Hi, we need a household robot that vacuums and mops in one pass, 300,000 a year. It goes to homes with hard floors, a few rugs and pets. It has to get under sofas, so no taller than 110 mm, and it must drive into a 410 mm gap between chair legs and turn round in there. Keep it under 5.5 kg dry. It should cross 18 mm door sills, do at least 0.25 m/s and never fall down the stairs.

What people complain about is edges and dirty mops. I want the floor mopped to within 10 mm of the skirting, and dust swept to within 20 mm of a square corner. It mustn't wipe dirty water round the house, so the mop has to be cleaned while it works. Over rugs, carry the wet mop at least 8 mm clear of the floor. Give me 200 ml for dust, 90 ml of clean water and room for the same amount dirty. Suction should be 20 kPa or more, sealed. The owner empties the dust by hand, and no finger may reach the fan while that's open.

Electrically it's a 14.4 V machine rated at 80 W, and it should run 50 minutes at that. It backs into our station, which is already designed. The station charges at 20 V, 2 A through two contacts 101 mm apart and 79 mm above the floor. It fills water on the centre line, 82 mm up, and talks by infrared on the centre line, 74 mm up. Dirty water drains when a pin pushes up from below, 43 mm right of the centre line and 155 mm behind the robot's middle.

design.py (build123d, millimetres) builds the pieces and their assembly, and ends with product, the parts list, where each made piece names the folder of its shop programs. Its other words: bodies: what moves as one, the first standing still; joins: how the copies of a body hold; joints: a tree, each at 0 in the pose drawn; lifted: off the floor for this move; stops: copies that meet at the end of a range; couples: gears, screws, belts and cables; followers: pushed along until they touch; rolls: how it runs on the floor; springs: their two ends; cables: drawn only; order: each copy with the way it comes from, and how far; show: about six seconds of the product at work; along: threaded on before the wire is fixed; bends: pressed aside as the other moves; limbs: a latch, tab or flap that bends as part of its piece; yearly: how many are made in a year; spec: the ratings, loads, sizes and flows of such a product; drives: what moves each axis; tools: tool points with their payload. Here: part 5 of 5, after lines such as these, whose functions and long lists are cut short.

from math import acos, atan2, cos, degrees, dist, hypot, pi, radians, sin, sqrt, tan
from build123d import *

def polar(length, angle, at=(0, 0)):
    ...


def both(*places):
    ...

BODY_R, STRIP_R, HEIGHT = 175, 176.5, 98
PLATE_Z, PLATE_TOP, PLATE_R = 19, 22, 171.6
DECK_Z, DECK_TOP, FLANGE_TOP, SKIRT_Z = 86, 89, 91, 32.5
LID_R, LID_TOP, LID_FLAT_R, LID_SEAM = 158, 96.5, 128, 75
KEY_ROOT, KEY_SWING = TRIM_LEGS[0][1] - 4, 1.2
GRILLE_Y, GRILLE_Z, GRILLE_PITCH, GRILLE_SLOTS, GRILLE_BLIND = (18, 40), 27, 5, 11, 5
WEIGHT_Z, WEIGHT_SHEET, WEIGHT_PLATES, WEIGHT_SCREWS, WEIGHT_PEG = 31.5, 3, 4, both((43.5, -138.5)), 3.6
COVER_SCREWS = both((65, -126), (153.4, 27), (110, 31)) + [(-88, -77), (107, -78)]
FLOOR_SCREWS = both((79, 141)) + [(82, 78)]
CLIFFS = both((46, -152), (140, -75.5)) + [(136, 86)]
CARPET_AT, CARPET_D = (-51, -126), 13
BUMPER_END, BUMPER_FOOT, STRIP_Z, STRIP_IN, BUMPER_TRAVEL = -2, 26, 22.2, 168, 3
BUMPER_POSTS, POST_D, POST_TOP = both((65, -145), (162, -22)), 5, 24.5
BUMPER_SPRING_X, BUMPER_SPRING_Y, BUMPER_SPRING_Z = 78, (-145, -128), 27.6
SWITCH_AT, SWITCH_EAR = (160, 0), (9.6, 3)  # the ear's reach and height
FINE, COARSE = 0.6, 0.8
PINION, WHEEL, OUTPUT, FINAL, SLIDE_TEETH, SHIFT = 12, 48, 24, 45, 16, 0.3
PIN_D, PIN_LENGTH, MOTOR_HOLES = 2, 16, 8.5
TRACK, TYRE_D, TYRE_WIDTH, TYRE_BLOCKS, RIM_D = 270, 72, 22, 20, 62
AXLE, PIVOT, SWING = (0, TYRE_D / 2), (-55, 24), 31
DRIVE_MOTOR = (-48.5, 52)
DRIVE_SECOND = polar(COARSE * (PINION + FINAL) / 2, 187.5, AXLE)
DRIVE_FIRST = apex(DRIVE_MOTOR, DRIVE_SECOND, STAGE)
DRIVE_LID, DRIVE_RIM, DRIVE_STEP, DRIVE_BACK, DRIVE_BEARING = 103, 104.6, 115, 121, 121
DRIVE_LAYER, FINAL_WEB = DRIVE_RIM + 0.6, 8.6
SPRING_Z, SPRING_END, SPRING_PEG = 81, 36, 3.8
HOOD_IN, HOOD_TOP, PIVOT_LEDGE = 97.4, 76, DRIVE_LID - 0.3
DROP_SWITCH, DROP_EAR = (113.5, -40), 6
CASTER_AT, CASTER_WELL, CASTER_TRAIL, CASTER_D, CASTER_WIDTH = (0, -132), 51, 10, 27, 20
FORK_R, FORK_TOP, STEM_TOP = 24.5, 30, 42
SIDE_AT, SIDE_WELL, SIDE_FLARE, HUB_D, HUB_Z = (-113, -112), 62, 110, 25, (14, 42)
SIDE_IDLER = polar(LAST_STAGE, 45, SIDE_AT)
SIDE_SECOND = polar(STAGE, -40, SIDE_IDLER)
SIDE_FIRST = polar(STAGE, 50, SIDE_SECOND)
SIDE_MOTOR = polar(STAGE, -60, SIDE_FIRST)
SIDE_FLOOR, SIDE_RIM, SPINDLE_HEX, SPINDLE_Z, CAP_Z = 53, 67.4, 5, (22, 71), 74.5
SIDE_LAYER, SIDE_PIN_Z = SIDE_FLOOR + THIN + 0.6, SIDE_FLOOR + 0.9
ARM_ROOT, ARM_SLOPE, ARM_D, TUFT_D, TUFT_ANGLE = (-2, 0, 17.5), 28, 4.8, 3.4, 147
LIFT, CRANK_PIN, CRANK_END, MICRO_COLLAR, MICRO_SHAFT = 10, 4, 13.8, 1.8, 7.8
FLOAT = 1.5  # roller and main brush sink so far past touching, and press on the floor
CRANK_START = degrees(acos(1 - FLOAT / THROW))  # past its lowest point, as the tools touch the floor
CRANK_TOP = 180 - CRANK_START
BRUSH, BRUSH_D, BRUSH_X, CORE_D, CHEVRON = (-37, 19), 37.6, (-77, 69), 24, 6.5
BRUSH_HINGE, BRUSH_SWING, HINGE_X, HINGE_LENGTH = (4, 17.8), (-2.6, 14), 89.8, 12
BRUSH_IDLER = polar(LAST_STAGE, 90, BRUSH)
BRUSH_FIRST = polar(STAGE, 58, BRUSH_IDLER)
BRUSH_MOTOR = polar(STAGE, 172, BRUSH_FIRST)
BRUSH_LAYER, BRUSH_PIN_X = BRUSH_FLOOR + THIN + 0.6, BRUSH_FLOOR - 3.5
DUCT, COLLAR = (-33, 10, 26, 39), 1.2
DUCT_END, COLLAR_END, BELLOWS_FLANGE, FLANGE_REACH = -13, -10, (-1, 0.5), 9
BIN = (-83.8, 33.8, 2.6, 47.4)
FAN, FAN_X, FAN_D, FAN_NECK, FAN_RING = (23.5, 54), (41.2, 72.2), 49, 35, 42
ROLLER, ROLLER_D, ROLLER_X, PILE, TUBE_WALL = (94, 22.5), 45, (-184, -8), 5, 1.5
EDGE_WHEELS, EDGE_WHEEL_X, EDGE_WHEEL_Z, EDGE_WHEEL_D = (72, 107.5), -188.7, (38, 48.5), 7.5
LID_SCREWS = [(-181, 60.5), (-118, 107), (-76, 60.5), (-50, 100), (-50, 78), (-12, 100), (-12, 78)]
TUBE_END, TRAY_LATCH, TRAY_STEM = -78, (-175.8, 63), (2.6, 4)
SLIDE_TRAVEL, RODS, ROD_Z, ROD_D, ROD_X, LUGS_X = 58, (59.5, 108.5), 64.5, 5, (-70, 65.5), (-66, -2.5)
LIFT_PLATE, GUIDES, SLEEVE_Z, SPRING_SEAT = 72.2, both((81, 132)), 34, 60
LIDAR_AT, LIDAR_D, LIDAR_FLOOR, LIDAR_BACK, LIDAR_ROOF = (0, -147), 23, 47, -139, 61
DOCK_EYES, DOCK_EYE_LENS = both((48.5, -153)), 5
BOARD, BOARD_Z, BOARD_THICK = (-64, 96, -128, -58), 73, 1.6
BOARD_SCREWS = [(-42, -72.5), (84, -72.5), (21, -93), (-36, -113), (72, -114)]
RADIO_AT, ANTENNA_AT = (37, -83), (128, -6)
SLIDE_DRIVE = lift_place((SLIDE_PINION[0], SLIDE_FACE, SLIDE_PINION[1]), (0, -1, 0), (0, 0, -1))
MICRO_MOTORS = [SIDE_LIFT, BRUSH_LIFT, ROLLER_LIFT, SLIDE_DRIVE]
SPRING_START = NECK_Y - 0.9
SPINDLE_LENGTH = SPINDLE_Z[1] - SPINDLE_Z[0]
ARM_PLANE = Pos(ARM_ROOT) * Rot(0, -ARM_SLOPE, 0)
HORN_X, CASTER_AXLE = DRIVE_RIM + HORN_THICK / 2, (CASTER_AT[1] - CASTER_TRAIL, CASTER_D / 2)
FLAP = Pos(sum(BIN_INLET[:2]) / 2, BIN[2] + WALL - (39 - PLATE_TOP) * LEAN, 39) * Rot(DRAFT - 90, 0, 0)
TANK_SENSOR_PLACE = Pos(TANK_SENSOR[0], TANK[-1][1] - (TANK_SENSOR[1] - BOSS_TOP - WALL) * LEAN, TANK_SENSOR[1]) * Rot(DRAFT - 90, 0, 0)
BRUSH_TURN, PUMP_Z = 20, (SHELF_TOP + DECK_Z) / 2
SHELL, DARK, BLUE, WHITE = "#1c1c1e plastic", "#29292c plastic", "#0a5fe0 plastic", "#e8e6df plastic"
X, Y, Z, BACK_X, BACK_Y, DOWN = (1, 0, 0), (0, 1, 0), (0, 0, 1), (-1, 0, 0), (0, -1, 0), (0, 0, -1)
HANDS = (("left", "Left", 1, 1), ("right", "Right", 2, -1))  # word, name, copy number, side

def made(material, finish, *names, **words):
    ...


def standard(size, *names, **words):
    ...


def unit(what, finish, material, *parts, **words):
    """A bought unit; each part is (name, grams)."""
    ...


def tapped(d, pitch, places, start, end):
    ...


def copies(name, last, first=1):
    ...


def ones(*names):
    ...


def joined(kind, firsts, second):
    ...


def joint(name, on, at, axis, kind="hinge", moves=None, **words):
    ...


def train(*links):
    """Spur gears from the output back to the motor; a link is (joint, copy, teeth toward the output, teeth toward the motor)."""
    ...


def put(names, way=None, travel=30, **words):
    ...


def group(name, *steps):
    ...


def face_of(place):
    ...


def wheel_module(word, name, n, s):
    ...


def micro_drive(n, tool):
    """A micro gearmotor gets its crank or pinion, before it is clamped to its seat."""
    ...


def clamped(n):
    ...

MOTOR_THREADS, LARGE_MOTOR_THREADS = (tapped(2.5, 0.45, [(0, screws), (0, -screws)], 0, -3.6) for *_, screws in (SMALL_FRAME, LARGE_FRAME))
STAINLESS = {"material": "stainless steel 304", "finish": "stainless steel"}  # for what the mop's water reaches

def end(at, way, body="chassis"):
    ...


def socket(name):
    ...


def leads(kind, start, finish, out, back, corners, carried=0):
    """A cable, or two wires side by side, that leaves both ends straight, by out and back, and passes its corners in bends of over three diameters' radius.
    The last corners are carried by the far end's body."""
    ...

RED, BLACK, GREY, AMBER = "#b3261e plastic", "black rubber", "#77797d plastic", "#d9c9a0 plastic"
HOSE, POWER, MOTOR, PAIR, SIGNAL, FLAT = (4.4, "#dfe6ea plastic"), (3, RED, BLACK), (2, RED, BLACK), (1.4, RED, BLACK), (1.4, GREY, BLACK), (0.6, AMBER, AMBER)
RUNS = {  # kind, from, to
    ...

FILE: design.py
    "tank sensor": (SIGNAL, socket("tank sensor"), end((TANK_SENSOR_PLACE * Pos(0, -6, 1.5)).position, Z)),
    "antenna": ((1.1, BLACK), end((RADIO_AT[0] + 6, RADIO_AT[1] + 4, BOARD_Z + BOARD_THICK + 3), Z), end((ANTENNA_AT[0] - 4, ANTENNA_AT[1] - 14, HOOD_TOP + 1), BACK_Y)),
    "carpet": (SIGNAL, socket("carpet"), end((*CARPET_AT, PLATE_Z + 7), Z)),
    **{f"{word} dock": (SIGNAL, socket(f"{word} dock"), end((x, y + 4, 72), Y)) for (word, *_), (x, y) in zip(HANDS, DOCK_EYES)},
    **{f"{word} drop": (PAIR, socket(f"{word} drop"), end((x, y - 6.4, HOOD_TOP + 3), BACK_Y)) for (word, *_), (x, y) in zip(HANDS, both(DROP_SWITCH))},
    **{f"{word} bumper": (PAIR, socket(f"{word} bumper"), end((x, y + 3, PLATE_TOP + 8), Z)) for (word, *_), (x, y) in zip(HANDS, both(SWITCH_AT))},
    **{f"cliff {n}": (SIGNAL, socket(f"cliff {n}"), end((*at, PLATE_TOP + 3), Z)) for n, at in enumerate(CLIFFS, 1)},
}
WAYS = {  # straight lengths at both ends, corners, corners that the far end carries
    "dirty hose": (12, 5, [], 1),
    "clean hose": (5, 8, [(-29, 165, 79), (-66, 152, 83), (-90, 140, 81)], 1),
    "tank hose": (5, 30, [(70, 140, 75)]),
    "fill hose": (13, 24, [(40, 164, 80), (90, 142, 84)]),
    "air hose": (4, 4, []),
    "battery": (9, 12, [(106, -114, 58)]),
    "switch": (10, 10, [(-20, -30, 80), (-40, -28, 72), (-40, -52, 62), (6, -54, 62)]),
    "fan": (7, 7, []),
    "main brush": (8, 7, [(20, -48, 68), (22, -33, 62)], 1),  # a loop for the lift
    "roller": (3, 17, [(-90, -4, 74), (-95, 43, 71), (-146, 74, 66), (-147, 74, 53), (-55, 72, 52), (-31, 82, 53), (-3, 84, 54), (-1, 80, 37)], 7),
    "left wheel": (15, 6, [(135, -58, 82), (132, -31, 84), (131, -31, 71)], 1),  # both wheels' leads loop through the rear of the hood's window, for the arm's drop
    "right wheel": (3, 6, [(-96, -88, 79), (-119, -75, 79), (-122, -54, 81), (-129, -31, 84), (-131, -31, 71)], 1),
    "side lift": (6, 10, [(-57, -75, 85), (-64, -70, 78)]),
    "brush lift": (3, 8, []),
    "roller lift": (13, 4, [(51, 3, 83), (88, 122, 81), (96, 135, 73), (66, 145, 72), (45, 164, 74), (18, 164, 78), (-22, 164, 75)]),
    "slide": (3, 15, [(-13, -36, 71), (68, 6, 83), (71, 118, 70)], 2),
    "left contact": (7, 6, [(60, -132, 67), (66, -114, 67), (61, -90, 68), (33, -48, 71), (31, -34, 74), (59, 19, 81), (68, 49, 79), (74, 116, 84), (90, 127, 81), (88, 139, 70), (67, 141, 79)]),
    "right contact": (6, 4, [(51, -131, 56), (6, -99, 57), (-91, -17, 74), (-89, 60, 83), (-91, 136, 83), (-56, 154, 83)]),
    "water pump": (5, 4, [(-22, -46, 66), (39, 1, 78), (54, 31, 82), (68, 50, 77), (70, 105, 69), (73, 120, 68), (89, 127, 64), (89, 138, 68), (62, 146, 77)]),
    "air pump": (5, 3, [(-5, -47, 68), (38, -5, 72), (44, 24, 82), (71, 47, 76), (71, 89, 80), (90, 120, 84), (88, 140, 83), (40, 140, 83)]),
    "side brush": (7, 6, [(-45, -134, 68), (-45, -120, 50)]),
    "camera": (3, 2, []),
    "key": (4, 6, [(0, -120, 78), (0, -136, 78), (0, -136, 84.5), (0, -116, 84.5)]),
    "lidar": (5, 6, [(17, -133, 74), (24, -122, 66), (28, -124, 45)]),
    "edge": (6, 6, [(-63, -80, 82), (-120, -78, 84)]),
    "speaker": (17, 13, [(100, -127, 67), (127, -97, 64), (106, -76, 62), (100, -85, 63), (117, -105, 70)]),
    "rear dock": (5, 8, [(56, -20, 84), (60, 36, 81), (71, 65, 84), (86, 122, 83), (92, 136, 73), (66, 145, 72), (46, 162, 72)]),
    "box sensor": (6, 7, [(66, -20, 84), (60, 36, 80), (71, 65, 85), (86, 122, 83), (90, 135, 74)]),
    "tank sensor": (5, 5, [(73, -20, 85), (67, 42, 84), (71, 59, 81), (82, 114, 83)]),
    "antenna": (4, 6, [(98, -80, 82), (122, -72, 80)]),
    "carpet": (7, 33, []),
    "left dock": (4, 5, []),
    "right dock": (5, 5, []),
    "left drop": (4, 10, [(106, -84, 79)]),
    "right drop": (2, 26, [(-71, -100, 71), (-68, -93, 70), (-67, -81, 73)]),
    "left bumper": (6, 3, [(93, -133, 82), (135, -83, 78), (155, -31, 79)]),
    "right bumper": (2, 3, [(-90, -122, 84), (-96, -92, 85), (-134, -67, 84), (-156, -13, 80)]),
    "cliff 1": (10, 5, [(52, -124, 62), (51, -125, 29)]),
    "cliff 2": (10, 6, [(-49, -124, 62), (-51, -125, 27)]),
    "cliff 3": (6, 5, [(59, -134, 67), (104, -96, 62)]),
    "cliff 4": (19, 18, [(-85, -123, 70), (-113, -89, 71)]),
    "cliff 5": (5, 7, [(55, -134, 84), (153, -18, 81), (160, 15, 27), (154, 69, 28)]),
}


product = {
    "name": "Robot vacuum with sliding roller mop",
    "yearly": 300000,
    "pieces": {
        **made("PC-ABS", SHELL, "Top cover", "Rear panel", "Rear wall", "Rear floor", "Deck", "Camera bezel", "Lidar tray", "Lidar roof",
            "Brush housing", "Brush cover", "Bearing cap", "Box lid", "Dirty water box", "Dock panel"),
        **made("PC-ABS V0", SHELL, "Chassis", "Bottom cover"),
        **made("PC-ABS", DARK, "Bumper", "Bumper strip", "Carriage", "Carriage lid", "End cover", "Drip tray", "Motor tube", "Left wheel hood", "Right wheel hood",
            "Wheel hub", "Exhaust duct", "Water bar", "Cover latch", "Box latch", "Fan guard", "Bin handle"),
        **made("PA6-GF30", DARK, "Left gear case", "Right gear case", "Left gear lid", "Right gear lid", "Side gear case", "Side gear lid", "Brush gear case",
            "Brush gear lid", "Motor clamp", "Slide clamp", "Lift frame"),
        **made("ABS", DARK, "Box runner", "Strainer", "Tray filter", "Mesh", "Roller socket", "Roller plug", "Drive plug", "End plug"),
        **made("aluminium 6063-T6", "aluminium", "Roller tube", "Heat sink"),
        **made("ABS", "chrome", "Button trim"),
        **made("PC-ABS", BLUE, "Brush core", "Release catch", "Tray latch"),
        **made("PC-ABS", WHITE, "Clean water tank", "Tank floor"),
        **made("PC", "clear", "Dust bin", "Bin lid"),
        **made("PC", "#08080a plastic", "Camera window", "Edge window"),
        **made("acetal (POM)", WHITE, "First gear", "Second gear", "Idler gear", "Axle gear", "Brush gear", "Spindle gear", "Slide pinion", "Lift crank",
            "Spindle cap", "Roller driver"),
        **made("acetal (POM)", SHELL, "Comb"),
        **made("TPU", "#1c1c1e rubber", "Edge wheel", "Brush vane"),
        **made("PA6", SHELL, "Caster fork", "Caster wheel"),
        **made("TPE", "#55565a rubber", "Tyre"),
        **made("TPU", "#0a5fe0 rubber", "Side brush"),
        **made("rubber EPDM", "black rubber", "Bellows", "Fan ring", "Pump cradle", "Sensor sleeve", "Brush lip", "Inlet flap"),
        **made("silicone", "#8a8c90 rubber", "Port seal", "Box gasket", "Bin seal", "Motor cap"),
        **made("foam", "#303030 foam", "Silencer", "Battery pad", "Inlet gasket", "Filter gasket", "Outlet gasket"),
        **made("sintered steel", "steel", "Motor pinion"),
        **made("PA6", WHITE, "Brush pinion"),
        **made("steel DC01", "zinc steel", "Nose weight"),
        **made("stainless steel 304", "stainless steel", "Scraper", "Slide rod", "Guide post", "Caster stem"),
        **made("stainless steel 303", "stainless steel", "Spindle", threads=tapped(2.5, 0.45, [(0, 0)], 0, 6) + tapped(2.5, 0.45, [(0, 0)], SPINDLE_LENGTH, SPINDLE_LENGTH - 6)),
        **made("brass C260", "nickel", "Charging contact"),
        **made("aluminium 5052-H32", "aluminium", "End disc"),
        **made("spring steel", "zinc steel", "Wheel spring", "Bumper spring", "Lift spring"),
        **made("FR4", "green", "Main board", "Key board"),
        **standard("TAPPING 2.9x9.5", "Cover screw", "Floor screw", "Inner floor screw", "Deck screw", "Hub screw", "Hood screw", "Duct screw", "Tank screw", "Board screw"),
        **standard("TAPPING 2.2x6.5", "Runner screw", "Strip screw", "Guide screw", "Gear lid screw", "Comb screw", "Case foot screw", "Clamp screw", "Carriage screw",
            "Dock panel screw", "Key board screw", "Lidar screw", "Bezel screw", "Edge sensor screw", "Panel screw", "Switch screw"),
        **standard("TAPPING 2.2x6.5", "Scraper screw", "Tube screw", **STAINLESS),
        **standard("TAPPING 2.9x13", "Wall screw"), **standard("TAPPING 2.9x19", "Weight screw"), **standard("TAPPING 2.9x25", "Side case screw", "Camera screw"),
        # the machine screws have a locking patch, which seals the gearmotor's too
        **standard("ISO7045 M2.5x4", "Motor screw"), **standard("ISO7045 M2.5x6", "Spindle screw"), **standard("ISO7045 M3x5", "Gearmotor screw", **STAINLESS),
        **unit("large washer ISO 7093, 3.2 x 9 x 0.8", "zinc steel", "steel", ("Guide washer", 0.35)),
        **standard("ISO2338 2x16", "Gear pin", "Edge wheel pin"), **standard("ISO2338 4x55", "Pivot pin"), **standard("ISO2338 4x12", "Hinge pin"),
        **standard("ISO2338 3x28", "Caster axle"),
        **standard("BEARING 688", "Axle bearing inner ring", "Axle bearing outer ring"), **standard("BEARING 685", "End bearing inner ring", "End bearing outer ring"),
        **standard("BEARING 685", "Roller bearing inner ring", "Roller bearing outer ring", material="stainless steel 420", finish="stainless steel"),  # S685-2RS, with two rubber seals
        **standard("MAGNET 6x3", "Deck magnet", "Lid magnet", "Box magnet"), **standard("SWITCH rocker", "Power switch"),
        **unit("DC motor 370, 14.4 V 4 W, with Hall encoder", "blackened steel", "steel", ("Wheel motor", 54), ("Wheel motor rotor", 2), threads=MOTOR_THREADS),
        **unit("DC motor 310, 14.4 V 1.5 W", "zinc steel", "steel", ("Side brush motor", 29), ("Side brush motor rotor", 0.6), threads=MOTOR_THREADS),
        **unit("DC motor 385, 14.4 V 15 W", "zinc steel", "steel", ("Brush motor", 76), ("Brush motor rotor", 1), threads=LARGE_MOTOR_THREADS),
        **unit("geared micro motor N20, 12 V 1 W, 298:1, with Hall encoder", "brass", "steel", ("Micro gearmotor", 12), ("Micro gearmotor shaft", 1)),
        **unit("planetary geared motor 25 mm, 14.4 V 8 W, 30:1", "zinc steel", "steel", ("Roller gearmotor", 98), ("Roller gearmotor shaft", 2),
            threads=tapped(3, 0.5, both((MOTOR_HOLES, 0)), 0, -4.5)),
        **unit("brushless fan motor 14.4 V 55 W, 100,000 rpm, 25 kPa sealed, with impeller and driver", DARK, "PBT-GF30", ("Fan", 130), ("Fan impeller", 15)),
        **unit("time-of-flight lidar 5 V 1.5 W with its scanning motor", "#0c0c0e plastic", "PC", ("Lidar", 48), ("Lidar head", 12)),
        **unit("lithium-ion battery pack 14.4 V 5.8 Ah 83.5 Wh with protection board and thermistor", "#2d5fa8 plastic", "lithium-ion cells", ("Battery", 450)),
        **unit("battery blade socket, 3 poles, 10 A, with lead", SHELL, "PBT-GF30 V0", ("Battery socket", 3)),
        **unit("camera module with structured light, 5 V 1 W", SHELL, "PC", ("Camera", 35)),
        **unit("line-laser edge sensor 5 V", "#3a3c40 plastic", "PC", ("Edge sensor", 14)),
        **unit("infrared cliff sensor 5 V", "#101012 plastic", "PC", ("Cliff sensor", 2)),
        **unit("infrared receiver module 5 V", "#101012 plastic", "PC", ("Dock receiver", 2)),
        **unit("infrared module 5 V with two receivers and an emitter", "#101012 plastic", "PC", ("Dock link", 2)),
        **unit("capacitive level sensor with Hall switch, 5 V", SHELL, "PC", ("Box sensor", 1.5)),
        **unit("capacitive level sensor 5 V", SHELL, "PC", ("Tank sensor", 1)),
        **unit("self-adhesive 2.4 GHz antenna 30 x 10 with U.FL lead", SHELL, "PET", ("Antenna", 0.5)),
        **unit("ultrasonic sensor 300 kHz, 5 V", SHELL, "aluminium", ("Carpet sensor", 3)),
        **unit("slotted optical switch 5 V", SHELL, "PC", ("Bumper switch", 1)),
        **unit("leaf-lever micro switch 5 V 10 mA", SHELL, "PA6", ("Wheel drop switch", 1)),

        **unit("leaf-lever micro switch 5 V 10 mA", "stainless steel", "stainless steel 301", ("Wheel drop lever", 0.03), flexible=True),
        **unit("loudspeaker 28 mm 8 ohm 2 W", "zinc steel", "steel", ("Speaker", 8)),
        **unit("diaphragm water pump 12 V 2 W, 120 ml/min", WHITE, "PP", ("Water pump", 25)),
        **unit("diaphragm vacuum pump 12 V 2 W", WHITE, "PP", ("Air pump", 25)),
        **unit("barbed elbow for 3 mm hose", WHITE, "PC", ("Hose elbow", 0.3)),
        **unit("push-to-open check valve for 3 mm hose", SHELL, "ABS", ("Fill valve", 1)),
        **unit("push-to-open drain valve for a 12 mm hole", SHELL, "ABS", ("Drain valve", 1.5)),
        **unit("pleated filter E11, 41 x 56 x 11", "#f4f4f0 paper", "paper", ("Filter", 9)),
        **unit("self-adhesive hydrophobic vent membrane 9.5 x 0.3", WHITE, "PET", ("Vent membrane", 0.03)),
        **unit("self-adhesive thermal pad 88 x 22 x 0.5", "#9aa0a8 rubber", "acrylic", ("Thermal pad", 2)),
        **unit("flanged bush 5 x 7 x 6, flange 9 x 0.8", "#d8cf9f plastic", "acetal (POM)", ("Slide bush", 0.2)),
        **unit("guide bush 5 x 7 x 6", "#d8cf9f plastic", "acetal (POM)", ("Guide bush", 0.15)),
        **unit("shaft seal 4 x 8 x 2.5", "black rubber", "rubber NBR", ("Shaft seal", 0.2)),
        **unit("felt ring 6 x 10 x 2", "#d8d2c0 felt", "felt", ("Felt seal", 0.05)),
        **unit("microfibre pile sleeve 35 x 45 x 176", "#a9abae felt", "felt", ("Roller pile", 22)),
        **unit("nylon strip brush, 142 long", "#6d6f73 plastic", "nylon", ("Bristle strip", 3), flexible=True),
        **unit("nylon bristle tuft 3.4 x 70", "#2c2c2e plastic", "nylon", ("Long tuft", 0.4)),
        **unit("nylon bristle tuft 3.4 x 65", "#2c2c2e plastic", "nylon", ("Short tuft", 0.4)),
    },
    "bodies": {
        "chassis": ["Chassis-1"],
        "bumper": ones("Bumper", "Bumper strip") + copies("Strip screw", 8),
        **{f"{word} {body}": members for word, name, n, s in HANDS for body, members in {
            "arm": [f"{name} gear case-1", f"{name} gear lid-1", f"Wheel motor-{n}", f"Axle bearing outer ring-{n}", f"Pivot pin-{n}"]
            + copies("Motor screw", 2 * n, 2 * n - 1) + copies("Gear pin", 2 * n, 2 * n - 1)
            + copies("Gear lid screw", 3 * n, 3 * n - 2),
            "wheel": [f"{piece}-{n}" for piece in ("Axle gear", "Axle bearing inner ring", "Wheel hub", "Tyre", "Hub screw")],
            "second gear": [f"Second gear-{n}"], "first gear": [f"First gear-{n}"], "rotor": [f"Wheel motor rotor-{n}", f"Motor pinion-{n}"]}.items()},
        "caster": ones("Caster fork", "Caster stem", "Caster axle"), "caster wheel": ["Caster wheel-1"],
        "spindle gear": ["Spindle gear-1"], "side brush": ones("Spindle", "Spindle cap", "Side brush", "Long tuft", "Short tuft") + copies("Spindle screw", 2),
        "side idler": ["Idler gear-1"], "side second gear": ["First gear-4"], "side first gear": ["First gear-3"],
        "side rotor": ["Side brush motor rotor-1", "Motor pinion-3"],
        "brush housing": ones("Brush housing", "Brush cover", "Brush lip", "Comb", "Brush gear case", "Brush gear lid", "Brush motor", "Bearing cap",
            "End bearing outer ring") + ["Axle bearing outer ring-3"]
        + copies("Cover latch", 2) + copies("Comb screw", 2) + copies("Hinge pin", 2) + copies("Motor screw", 8, 7) + copies("Gear pin", 9, 8)
        + copies("Gear lid screw", 9, 7) + copies("Case foot screw", 2),
        "main brush": ones("Brush core", "Brush gear", "Drive plug", "End plug", "End bearing inner ring") + ["Axle bearing inner ring-3"] + copies("Brush vane", 2)
        + copies("Bristle strip", 2),
        "brush idler": ["Idler gear-2"], "brush first gear": ["First gear-5"], "brush rotor": ["Brush motor rotor-1", "Brush pinion-1"],
        **{f"{word} crank": [f"Micro gearmotor shaft-{n}", f"Lift crank-{n}"] for n, word in enumerate(("side", "brush", "roller"), 1)},
        "lift frame": ["Lift frame-1", "Micro gearmotor-4", "Slide clamp-1"] + copies("Slide rod", 2) + copies("Guide bush", 4) + copies("Clamp screw", 8, 7),
        "slide pinion": ["Micro gearmotor shaft-4", "Slide pinion-1"],
        "carriage": ones("Carriage", "Carriage lid", "Water bar", "Scraper", "Drip tray", "Tray filter", "Tray latch", "Motor tube", "Motor cap", "Roller gearmotor", "Shaft seal", "End cover",
            "End disc", "Release catch") + ["Roller bearing outer ring-1"]
        + copies("Slide bush", 4) + copies("Carriage screw", len(LID_SCREWS)) + copies("Scraper screw", 3) + copies("Tube screw", 3) + copies("Gearmotor screw", 2)
        + copies("Edge wheel pin", 2) + copies("Hose elbow", 2),
        "roller": ones("Roller gearmotor shaft", "Roller driver", "Roller tube", "Roller pile", "Roller socket", "Roller plug") + ["Roller bearing inner ring-1"],
        "front edge wheel": ["Edge wheel-1"], "rear edge wheel": ["Edge wheel-2"], "fan": ["Fan impeller-1"], "lidar": ["Lidar head-1"],
    },
    "joins": [  # the motor pinions sit on flats, with retaining compound
        *[join for word, name, n, s in HANDS for join in joined("press", copies("Gear pin", 2 * n, 2 * n - 1) + [f"Pivot pin-{n}", f"Axle bearing outer ring-{n}"], f"{name} gear case-1") + [
            [f"Axle bearing inner ring-{n}", f"Axle gear-{n}", "press"], [f"Motor pinion-{n}", f"Wheel motor rotor-{n}", "glue"],
            [f"Tyre-{n}", f"Wheel hub-{n}", "overmould"]]],
        *joined("press", copies("Guide post", 2) + ["Sensor sleeve-1"], "Chassis-1"), ["Carpet sensor-1", "Sensor sleeve-1", "press"],
        *joined("snap", copies("Cliff sensor", 5), "Chassis-1"), *joined("glue", copies("Hose elbow", 4, 3), "Chassis-1"),
        *joined("glue", copies("Deck magnet", 4) + ones("Speaker", "Button trim"), "Deck-1"), ["Power switch-1", "Deck-1", "snap"],
        *joined("glue", copies("Lid magnet", 4), "Top cover-1"), *[[f"Lid magnet-{n}", f"Deck magnet-{n}", "magnet"] for n in range(1, 5)],
        *joined("glue", copies("Charging contact", 2) + ones("Fill valve", "Dock link"), "Dock panel-1"),
        *joined("glue", ones("Battery socket", "Box sensor"), "Chassis-1"), ["Antenna-1", "Left wheel hood-1", "glue"],
        ["Caster stem-1", "Caster fork-1", "press"], ["Caster axle-1", "Caster fork-1", "snap"],
        *joined("press", copies("Gear pin", 7, 5), "Side gear case-1"), ["Motor pinion-3", "Side brush motor rotor-1", "glue"],
        ["Spindle-1", "Side brush-1", "press"], *joined("glue", ones("Long tuft", "Short tuft"), "Side brush-1"),
        *joined("press", copies("Gear pin", 9, 8) + ["Axle bearing outer ring-3"], "Brush gear case-1"), ["Brush pinion-1", "Brush motor rotor-1", "press"],
        ["Axle bearing inner ring-3", "Brush gear-1", "press"],
        *joined("press", copies("Hinge pin", 2), "Brush housing-1"), *joined("glue", copies("Cover latch", 2) + ["Brush lip-1"], "Brush cover-1"),
        *joined("snap", copies("Cover latch", 2) + ["Brush cover-1"], "Brush housing-1"),
        *joined("glue", copies("Brush vane", 2) + copies("Bristle strip", 2) + ones("Drive plug", "End plug"), "Brush core-1"),
        ["End bearing inner ring-1", "End plug-1", "press"], ["End bearing outer ring-1", "Bearing cap-1", "press"],
        *joined("glue", ones("Chassis", "Inlet gasket"), "Bellows-1"),
        *[[f"Lift crank-{n}", f"Micro gearmotor shaft-{n}", "press"] for n in (1, 2, 3)], ["Slide pinion-1", "Micro gearmotor shaft-4", "press"],
        *joined("press", copies("Slide rod", 2) + copies("Guide bush", 4), "Lift frame-1"), *joined("press", copies("Slide bush", 4), "Carriage lid-1"),
        *joined("glue", ones("Hose elbow", "Tray latch", "Release catch"), "Carriage-1"), ["Hose elbow-2", "Water bar-1", "glue"],
        ["Water bar-1", "Carriage-1", "weld"],  # by laser, which leaves the fine grooves open
        ["Tray filter-1", "Drip tray-1", "rests"], ["Motor cap-1", "Motor tube-1", "press"],
        *joined("snap", ones("Carriage", "Tray latch"), "Drip tray-1"), ["Release catch-1", "End cover-1", "snap"],
        ["Shaft seal-1", "Motor tube-1", "press"], ["Roller driver-1", "Roller gearmotor shaft-1", "press"],
        *joined("glue", ones("Roller pile", "Roller socket", "Roller plug"), "Roller tube-1"),
        ["Roller bearing inner ring-1", "Roller plug-1", "press"], ["Roller bearing outer ring-1", "End cover-1", "press"],
        *joined("glue", ["End disc-1"] + copies("Edge wheel pin", 2), "End cover-1"),
        *joined("press", ones("Bin lid", "Dust bin"), "Bin seal-1"), ["Filter gasket-1", "Filter-1", "glue"],
        ["Inlet flap-1", "Dust bin-1", "glue"], ["Dust bin-1", "Chassis-1", "rests"], ["Bin handle-1", "Dust bin-1", "snap"], ["Fan guard-1", "Fan-1", "glue"],
        *joined("press", copies("Fan ring", 2), "Fan-1"), ["Outlet gasket-1", "Fan ring-1", "glue"], ["Silencer-1", "Exhaust duct-1", "glue"],
        *joined("press", copies("Port seal", 2) + ["Box gasket-1"], "Box lid-1"), ["Box gasket-1", "Dirty water box-1", "press"],
        *joined("glue", ones("Box latch", "Vent membrane", "Box magnet"), "Box lid-1"), ["Box latch-1", "Chassis-1", "snap"],
        *joined("glue", ones("Strainer", "Drain valve"), "Dirty water box-1"),
        ["Tank floor-1", "Clean water tank-1", "weld"],
        *joined("glue", copies("Hose elbow", 6, 5) + ["Vent membrane-2", "Tank sensor-1"], "Clean water tank-1"),
        ["Water pump-1", "Pump cradle-1", "press"], ["Air pump-1", "Pump cradle-2", "press"],
        *joined("press", copies("Pump cradle", 2), "Chassis-1"), *joined("glue", ones("Heat sink", "Main board"), "Thermal pad-1"),
        ["Battery pad-1", "Battery-1", "glue"], ["Camera window-1", "Camera bezel-1", "glue"], ["Edge window-1", "Edge sensor-1", "glue"],
        *joined("glue", copies("Dock receiver", 2), "Lidar roof-1"),
    ],
    "joints": [
        *[axis for word, name, n, s in HANDS for axis in (
            joint(f"{word} arm", "chassis", (s * DRIVE_STEP, *PIVOT), BACK_X, range=[0, SWING], lifted=True),
            joint(f"{word} wheel", f"{word} arm", (s * TRACK / 2, *AXLE), X),
            joint(f"{word} second gear", f"{word} arm", (s * DRIVE_STEP, *DRIVE_SECOND), X),
            joint(f"{word} first gear", f"{word} arm", (s * DRIVE_LAYER, *DRIVE_FIRST), X),
            joint(f"{word} rotor", f"{word} arm", (s * DRIVE_STEP, *DRIVE_MOTOR), X))],
        joint("caster", "chassis", (*CASTER_AT, STEM_TOP - 4), Z), joint("caster wheel", "caster", (0, *CASTER_AXLE), X),
        joint("side brush", "chassis", (*SIDE_AT, SIDE_RIM), Z, moves="spindle gear"),
        joint("side brush lift", "spindle gear", (*SIDE_AT, SIDE_RIM), Z, "slide", "side brush", range=[0, LIFT]),
        *[joint(name, "chassis", (*at, SIDE_LAYER), Z)
            for name, at in (("side idler", SIDE_IDLER), ("side second gear", SIDE_SECOND), ("side first gear", SIDE_FIRST), ("side rotor", SIDE_MOTOR))],
        joint("main brush lift", "chassis", (0, *BRUSH_HINGE), BACK_X, moves="brush housing", range=list(BRUSH_SWING), lifted=True),
        *[joint(name, "brush housing", (BRUSH_LAYER, *at), X)
            for name, at in (("main brush", BRUSH), ("brush idler", BRUSH_IDLER), ("brush first gear", BRUSH_FIRST), ("brush rotor", BRUSH_MOTOR))],
        *[joint(f"{word} crank", "chassis", *face_of(place), range=[start, CRANK_TOP], **({"lifted": True} if start else {}))
            for word, place, start in zip(("side", "brush", "roller"), MICRO_MOTORS, (0, -CRANK_START, -CRANK_START))],
        joint("roller lift", "chassis", (*GUIDES[0], SLEEVE_Z), Z, "slide", "lift frame", range=[-FLOAT, LIFT], lifted=True),
        joint("roller slide", "lift frame", (0, RODS[0], ROD_Z), X, "slide", "carriage", range=[0, SLIDE_TRAVEL]),
        joint("slide pinion", "lift frame", *face_of(SLIDE_DRIVE)),
        joint("roller", "carriage", (TUBE_END, *ROLLER), X),
        *[joint(f"{word} edge wheel", "carriage", (EDGE_WHEEL_X, y, EDGE_WHEEL_Z[0]), Z) for word, y in zip(("front", "rear"), EDGE_WHEELS)],
        joint("fan", "chassis", (FAN_X[0], *FAN), X), joint("lidar", "chassis", (*LIDAR_AT, LIDAR_FLOOR), Z),
        joint("bumper", "chassis", (*BUMPER_POSTS[0], STRIP_Z), Y, "slide", range=[0, BUMPER_TRAVEL]),
    ],
    "stops": [
        *[{"joint": f"{word} arm", "at": angle, "between": [f"{name} gear case-1", f"{name} wheel hood-1"]} for word, name, n, s in HANDS for angle in (0, SWING)],
        *[{"joint": "bumper", "at": at, "between": ["Bumper strip-1", "Chassis-1"]} for at in (0, BUMPER_TRAVEL)],
        {"joint": "roller slide", "at": 0, "between": ["Slide bush-1", "Lift frame-1"]},
        {"joint": "roller slide", "at": SLIDE_TRAVEL, "between": ["Slide bush-3", "Lift frame-1"]},
        {"joint": "roller lift", "at": -FLOAT, "between": ["Lift frame-1", "Chassis-1"]}, {"joint": "roller lift", "at": LIFT, "between": ["Lift frame-1", "Deck-1"]},
        *[{"joint": f"{word} crank", "at": CRANK_TOP, "between": [f"Lift crank-{n}", f"Motor clamp-{n}"]} for n, word in enumerate(("side", "brush", "roller"), 1)],
        {"joint": "side brush lift", "at": 0, "between": ["Spindle cap-1", "Spindle gear-1"]},
        {"joint": "side brush lift", "at": LIFT, "between": ["Side brush-1", "Side gear case-1"]},
    ],
    "couples": [
        *[mesh for word, name, n, s in HANDS for mesh in train((f"{word} wheel", f"Axle gear-{n}", 0, FINAL), (f"{word} second gear", f"Second gear-{n}", PINION, WHEEL),
            (f"{word} first gear", f"First gear-{n}", PINION, WHEEL),
                                                              (f"{word} rotor", f"Motor pinion-{n}", PINION, 0))],
        *train(("side brush", "Spindle gear-1", 0, OUTPUT), ("side idler", "Idler gear-1", WHEEL, WHEEL), ("side second gear", "First gear-4", PINION, WHEEL),
            ("side first gear", "First gear-3", PINION, WHEEL),
               ("side rotor", "Motor pinion-3", PINION, 0)),
        *train(("main brush", "Brush gear-1", 0, OUTPUT), ("brush idler", "Idler gear-2", WHEEL, WHEEL), ("brush first gear", "First gear-5", PINION, WHEEL),
            ("brush rotor", "Brush pinion-1", PINION, 0)),
        {"follows": "slide pinion", "drive": "roller slide", "ratio": 360 / (pi * COARSE * SLIDE_TEETH), "between": ["Slide pinion-1", "Carriage lid-1"]},
    ],
    "followers": [
        {"joint": "side brush lift", "between": ["Spindle cap-1", "Lift crank-1"], "toward": -1},
        {"joint": "main brush lift", "between": ["Brush housing-1", "Lift crank-2"], "toward": -1},
        {"joint": "roller lift", "between": ["Lift frame-1", "Lift crank-3"], "toward": -1},
    ],
    "springs": [
        *[{"copy": f"Wheel spring-{n}", "from": [f"{word} arm", [s * HORN_X, SPRING_START, SPRING_Z]], "to": ["chassis", [s * HORN_X, SPRING_END, SPRING_Z]]}
            for word, name, n, s in HANDS],
        *[{"copy": f"Bumper spring-{n}", "from": ["bumper", [s * BUMPER_SPRING_X, BUMPER_SPRING_Y[0], BUMPER_SPRING_Z]],
            "to": ["chassis", [s * BUMPER_SPRING_X, BUMPER_SPRING_Y[1], BUMPER_SPRING_Z]]} for _, _, n, s in HANDS],
        {"copy": "Lift spring-1", "from": ["lift frame", [*GUIDES[1], SPRING_SEAT]], "to": ["chassis", [*GUIDES[1], DECK_Z]]},
    ],
    "bends": [["Bellows-1", "Brush housing-1"], *[[f"Wheel drop lever-{n}", f"{name} gear case-1"] for _, name, n, _ in HANDS]],
    "limbs": [{"name": "inlet flap", "of": "Inlet flap-1", "box": [[-30, -6.5, -1], [30, 13, 2]], "at": list((FLAP * Pos(0, -6.5, 0.25)).position), "axis": [1, 0, 0], "range": [0, 50]},
              {"name": "start key", "of": "Button trim-1", "box": [[-45, -130, DECK_Z], [45, KEY_ROOT, HEIGHT]],
               "at": [0, KEY_ROOT, LID_TOP - 1], "axis": [1, 0, 0], "range": [0, KEY_SWING]}],
    "rolls": {"along": list(BACK_Y), "wheels": [["left wheel", "Tyre-1"], ["right wheel", "Tyre-2"], ["caster wheel", "Caster wheel-1"]]},
    "drives": [
        *[{"joint": f"{word} wheel", "by": [f"Wheel motor-{n}", f"Wheel motor rotor-{n}"], "rated": 0.3, "peak": 1, "speed": 480} for word, name, n, s in HANDS],
        {"joint": "side brush", "by": ones("Side brush motor", "Side brush motor rotor"), "rated": 0.03, "peak": 0.12, "speed": 1200},
        {"joint": "main brush", "by": ones("Brush motor", "Brush motor rotor"), "rated": 0.08, "peak": 0.24, "speed": 7200},
        {"joint": "roller", "by": ones("Roller gearmotor", "Roller gearmotor shaft"), "rated": 0.25, "peak": 0.8, "speed": 1320},
        *[{"joint": f"{word} crank", "by": [f"Micro gearmotor-{n}", f"Micro gearmotor shaft-{n}"], "rated": 0.1, "peak": 0.3, "speed": 270}
            for n, word in enumerate(("side", "brush", "roller"), 1)],
        {"joint": "roller slide", "by": ["Micro gearmotor-4", "Micro gearmotor shaft-4"], "rated": 14, "peak": 42, "speed": 30},
        {"joint": "fan", "by": ones("Fan", "Fan impeller"), "rated": 0.004, "peak": 0.007, "speed": 600000},
        {"joint": "lidar", "by": ones("Lidar", "Lidar head"), "rated": 0.001, "peak": 0.003, "speed": 2160},
    ],
    "tools": [{"on": "Dust bin-1", "at": [sum(BIN[:2]) / 2, sum(BIN[2:]) / 2, 45], "payload_kg": 0.08},
              {"on": "Clean water tank-1", "at": [103, 89, 54], "payload_kg": 0.11},
              {"on": "Dirty water box-1", "at": [0, 146, 34], "payload_kg": 0.11}],  # its sensor stops the mop at 110 ml
    # Rails. Pack, 14.4 V, 5.6 A: battery, its socket, 10 A fuse, power switch. It feeds the fan (3.8 A, its own driver) and a MOSFET for each pump. The power switch cuts them all.
    # A DRV8871 bridge each drives both wheels (0.3 A, 1.2 peak), the slide and three lifts (0.1 A each); their encoders show a stall, and slide and lifts find their datum at a stop.
    # A DRV8870 bridge each drives the main brush (1 A, 3 peak), the roller (0.6 A, 2 peak) and the side brush; the controller reads their shunts, and stops a motor that is jammed.
    # 5 V, 2 A, from a step-down converter: processor, camera, lidar, edge sensor, amplifier and speaker; and, each on a 5 V tolerant input, five cliff sensors, carpet sensor,
    # two dock receivers, dock link, two bumper switches, box sensor and tank sensor.
    # 3.3 V, 0.6 A, from a regulator: controller, radio with its antenna, inertial sensor, six motor encoders, two wheel drop switches, key board.
    # Charge, 20 V, 2 A: two contacts, 3 A fuse, a BQ24610 charger that runs from the station alone and so wakes a flat pack, 16.8 V.
    "cables": [cable for name, way in WAYS.items() for cable in leads(*RUNS[name], *way)],
    "order": [
        put("Chassis-1"), put(copies("Cliff sensor", 5) + copies("Bumper switch", 2) + copies("Hose elbow", 4, 3), Z, 80), put(copies("Switch screw", 2), Z, 80),
        put("Battery socket-1", DOWN, 50), put("Box sensor-1", X),
        put(copies("Guide post", 2), Z, 80),
        group("carpet sensor", put("Sensor sleeve-1"), put("Carpet sensor-1", DOWN)), put("@carpet sensor", Z, 80),
        group("caster wheel", put("Caster wheel-1"), put("Caster axle-1", X)), group("caster", put("Caster fork-1"), put("@caster wheel", DOWN)),
        put("@caster", DOWN, 40), put("Caster stem-1", Z, 60),
        *[step for hand in HANDS for step in wheel_module(*hand)],
        # bumper, and the weights that lie over its springs
        group("bumper", put("Bumper-1"), put("Bumper strip-1", DOWN), put(copies("Strip screw", 8), DOWN)), put("@bumper", path=[[0, 0, 3], [0, -200, 0]]),
        put(copies("Guide washer", 4), Z, 80), put(copies("Guide screw", 4), Z, 80), put(copies("Bumper spring", 2), Z, 80),
        *[put([f"Nose weight-{k}", f"Nose weight-{k + WEIGHT_PLATES}"], Z, 80) for k in range(1, WEIGHT_PLATES + 1)], put(copies("Weight screw", 2), Z, 80),
        # side brush drive
        group("side drive", put("Side gear case-1"), put(ones("Side brush motor", "Side brush motor rotor"), DOWN), put(copies("Motor screw", 6, 5), Z),
              put("Motor pinion-3", Z), put(copies("Gear pin", 7, 5), Z),
              put("First gear-3", Z), put("First gear-4", Z), put("Felt seal-1", Z), put("Spindle gear-1", Z), put("Idler gear-1", Z), put("Side gear lid-1", Z)),
        put("@side drive", Z, 70), put(copies("Side case screw", 3), Z, 40), *micro_drive(1, "Lift crank-1"), put("@micro drive 1", Z), *clamped(1),
        group("spindle", put("Spindle-1"), put("Spindle cap-1", Z), put("Spindle screw-1", Z)), put("@spindle", Z, 80),
        # main brush unit
        group("brush drive", put("Brush gear case-1"), put(ones("Brush motor", "Brush motor rotor"), BACK_X), put(copies("Motor screw", 8, 7), X),
              put("Brush pinion-1", X), put(copies("Gear pin", 9, 8), X),
              put(["Axle bearing inner ring-3", "Axle bearing outer ring-3"], X), put("First gear-5", X), put("Brush gear-1", X), put("Idler gear-2", X),
              put("Brush gear lid-1", X), put(copies("Gear lid screw", 9, 7), X)),
        group("brush unit", put("Brush housing-1"), put("Hinge pin-1", X), put("Hinge pin-2", BACK_X), put("Comb-1", DOWN), put(copies("Comb screw", 2), DOWN),
              put("@brush drive", path=[[9.5, 0, 0], [0, 0, 50]]), put(copies("Case foot screw", 2), DOWN)),
        # the chassis lies on its back until the bottom cover holds brush unit and battery
        put("@brush unit", DOWN, 80), group("battery", put("Battery-1"), put("Battery pad-1", Z)), put("@battery", DOWN, 60),
        group("rear floor", put("Rear floor-1"), put("Box runner-1", Z), put(copies("Runner screw", 2), DOWN)), put("@rear floor", DOWN),
        put(copies("Floor screw", len(FLOOR_SCREWS)), DOWN), put("Bottom cover-1", DOWN), put(copies("Cover screw", len(COVER_SCREWS)), DOWN),
        put(copies("Inner floor screw", 2), Z, 80), *[put(name, path=[[0, 4, 0], [0, 0, 70]]) for name in ones("Bellows", "Inlet gasket")],
        *micro_drive(2, "Lift crank-2"), put("@micro drive 2", path=[[0, 16, 0], [0, 0, 50]]), *clamped(2),
        # roller carriage and its lift
        group("roller drive", put("Motor tube-1"), put(ones("Roller gearmotor", "Roller gearmotor shaft"), X, 100), put(copies("Gearmotor screw", 2), BACK_X),
              put("Shaft seal-1", BACK_X), put("Roller driver-1", BACK_X), put("Motor cap-1", X)),
        *micro_drive(4, "Slide pinion-1"), group("lift frame", put("Lift frame-1"), put(copies("Guide bush", 2), DOWN), put(copies("Guide bush", 4, 3), Z),
            put("@micro drive 4", DOWN), put("Slide clamp-1", DOWN), put(copies("Clamp screw", 8, 7), DOWN)),
        group("slide", put("Carriage-1"), put("Water bar-1", Z), put("Scraper-1", DOWN, 40), put(copies("Scraper screw", 3), DOWN, 40), put("@roller drive", DOWN, 60),
              put(copies("Tube screw", 3), X), put(ones("Release catch", "Tray latch"), DOWN, 50),
              put("Carriage lid-1", Z), put(copies("Carriage screw", len(LID_SCREWS)), Z), put(copies("Slide bush", 2), BACK_X), put(copies("Slide bush", 4, 3), X),
              put(copies("Hose elbow", 2), Z),
              put("@lift frame", Z, 50), put(copies("Slide rod", 2), X, 150)),
        put("@slide", Z, 100), *micro_drive(3, "Lift crank-3"), put("@micro drive 3", path=[[0, 6, 0], [0, 0, 30]]), *clamped(3), put("Lift spring-1", Z, 40),
        # air and water
        put("Exhaust duct-1", Z, 70), put(copies("Duct screw", 2), Z, 70), put("Silencer-1", Z, 70),
        group("fan", put(ones("Fan", "Fan impeller")), put("Fan guard-1", BACK_X), put("Fan ring-1", BACK_X), put("Fan ring-2", X), put("Outlet gasket-1", BACK_X)), put("@fan", Z, 70),
        group("tank", put("Clean water tank-1"), put("Vent membrane-2", DOWN, 60), put("Tank floor-1", DOWN), put(copies("Hose elbow", 6, 5), Z), put("Tank sensor-1", Y)),
        put("@tank", Z, 70), put(copies("Tank screw", 2), Z, 70),
        group("water pump", put("Pump cradle-1"), put("Water pump-1", X, 40)), group("air pump", put("Pump cradle-2"), put("Air pump-1", X, 40)), put("@water pump", Z),
        put("@air pump", Z),
        group("dock panel", put("Dock panel-1"), put(copies("Charging contact", 2), Y), put(ones("Fill valve", "Dock link"), BACK_Y)), put("@dock panel", Z),
        put(copies("Dock panel screw", 2), Z),
        # sensors and boards
        group("lidar", put("Lidar tray-1"), put(ones("Lidar", "Lidar head"), DOWN), put(copies("Lidar screw", 2), DOWN)), put("@lidar", Z, 60), put("Lidar roof-1", Z),
        put(copies("Dock receiver", 2), Z),
        group("camera", put("Camera bezel-1"), put("Camera window-1", BACK_Y), put("Camera-1", Y), put(copies("Bezel screw", 2), Y)), put("@camera", Z, 40),
        put(copies("Camera screw", 2), Z, 40),
        group("main board", put("Main board-1"), put("Thermal pad-1", DOWN), put("Heat sink-1", DOWN)), put("@main board", Z),
        put(copies("Board screw", len(BOARD_SCREWS)), Z),
        group("edge sensor", put("Edge sensor-1"), put("Edge window-1", BACK_X)), put("@edge sensor", Z, 70), put(copies("Edge sensor screw", 2), Z), put("Antenna-1", Z),
        # Covers. Every lead is plugged into the main board first, the battery's last. The speaker's loop reaches the deck while it is held 100 above its seat;
        # the leads of key board and power switch are drawn up through the deck's openings, and plugged from above.
        group("deck", put("Deck-1"), put(copies("Deck magnet", 4), Z), put("Speaker-1", DOWN)),
        put("@deck", Z, 40), put(copies("Deck screw", 4), Z), put(ones("Power switch", "Key board"), Z), put(copies("Key board screw", 2), Z),
        put("Rear wall-1", Z, 100),
        put(copies("Wall screw", 4), Z), put(ones("Rear panel", "Button trim"), Z), put(copies("Panel screw", 2), Z),
        # what the owner takes out
        group("side brush", put("Side brush-1"), put(ones("Long tuft", "Short tuft"), (ARM_PLANE * Pos(*polar(1, TUFT_ANGLE))).position - ARM_PLANE.position)),
        put("@side brush", DOWN, 40), put("Spindle screw-2", DOWN),
        group("main brush", put("Brush core-1"), *[put(name, (0, *polar(1, BRUSH_TURN + a)))
              for name, a in (("Brush vane-1", 0), ("Bristle strip-1", 90), ("Brush vane-2", 180), ("Bristle strip-2", 270))],
              put("Drive plug-1", X), put("End plug-1", BACK_X), put(ones("End bearing inner ring", "End bearing outer ring"), BACK_X), put("Bearing cap-1", BACK_X)),
        put("@main brush", path=[[-5.6, 0, 0], [0, 0, -50]]),
        group("brush cover", put("Brush cover-1"), put(copies("Cover latch", 2), DOWN), put("Brush lip-1", DOWN)), put("@brush cover", DOWN),
        group("drip tray", put("Drip tray-1"), put("Tray filter-1", Z, 40)), put("@drip tray", DOWN, 50),
        *[group(f"edge wheel {n}", put(f"Edge wheel-{n}"), put(f"Edge wheel pin-{n}", Z)) for n in (1, 2)],
        group("end cover", put("End cover-1"), put("End disc-1", BACK_X), put(["Roller bearing inner ring-1", "Roller bearing outer ring-1"], X),
              put(["@edge wheel 1", "@edge wheel 2"], X)),
        group("roller", put("Roller tube-1"), put("Roller socket-1", BACK_X, 110), put("Roller plug-1", BACK_X), put("Roller pile-1", X, 190),
              put("@end cover", BACK_X)), put("@roller", BACK_X, 200),
        group("box lid", put("Box lid-1"), put(copies("Port seal", 2), Z), put(ones("Box latch", "Box magnet"), Z), put("Box gasket-1", DOWN), put("Vent membrane-1", DOWN)),
        group("dirty water box", put("Dirty water box-1"), put("Drain valve-1", Z, 50), put("Strainer-1", Z), put("@box lid", Z)), put("@dirty water box", Y, 60),
        group("filter", put("Filter-1"), put("Filter gasket-1", X)), group("bin lid", put("Bin lid-1"), put("Bin seal-1", DOWN)),
        group("bin", put("Dust bin-1"), put("Inlet flap-1", Z, 70), put("Mesh-1", Z, 70), put("@filter", Z, 70), put("@bin lid", Z), put("Bin handle-1", Z)), put("@bin", Z, 80),
        group("top cover", put("Top cover-1"), put(copies("Lid magnet", 4), DOWN)), put("@top cover", Z),
    ],
    "show": [
        {"move": {"start key": KEY_SWING}, "seconds": 0.2},
        {"move": {"start key": 0, "roller slide": SLIDE_TRAVEL, "lidar": 720}, "seconds": 1},
        {"move": {"side crank": CRANK_TOP, "brush crank": CRANK_TOP, "roller crank": CRANK_TOP, "roll": 60, "lidar": 1440}, "seconds": 1},
        {"move": {"side crank": 0, "brush crank": 0, "roller crank": 0, "roll": 120, "lidar": 2160}, "seconds": 1},
        {"move": {"roller slide": 0, "roll": 400, "side brush": 1440, "main brush": 2880, "roller": -1440, "fan": 7200, "lidar": 4320}, "seconds": 3, "steady": True},
        {"move": {"bumper": BUMPER_TRAVEL}, "seconds": 0.3}, {"move": {"bumper": 0, "roll": 370}, "seconds": 0.5},
    ],
    "spec": {
        "size": [None, 351.5, HEIGHT], "volts": 14.4, "watts": 80,
        "grams": 4800,
        "flows": [{"of": "air", "in": [sum(DUCT[:2]) / 2, DUCT_END - 3, sum(DUCT[2:]) / 2], "out": [160, sum(GRILLE_Y) / 2, 62], "open": {"inlet flap": 50}}],
    },
}
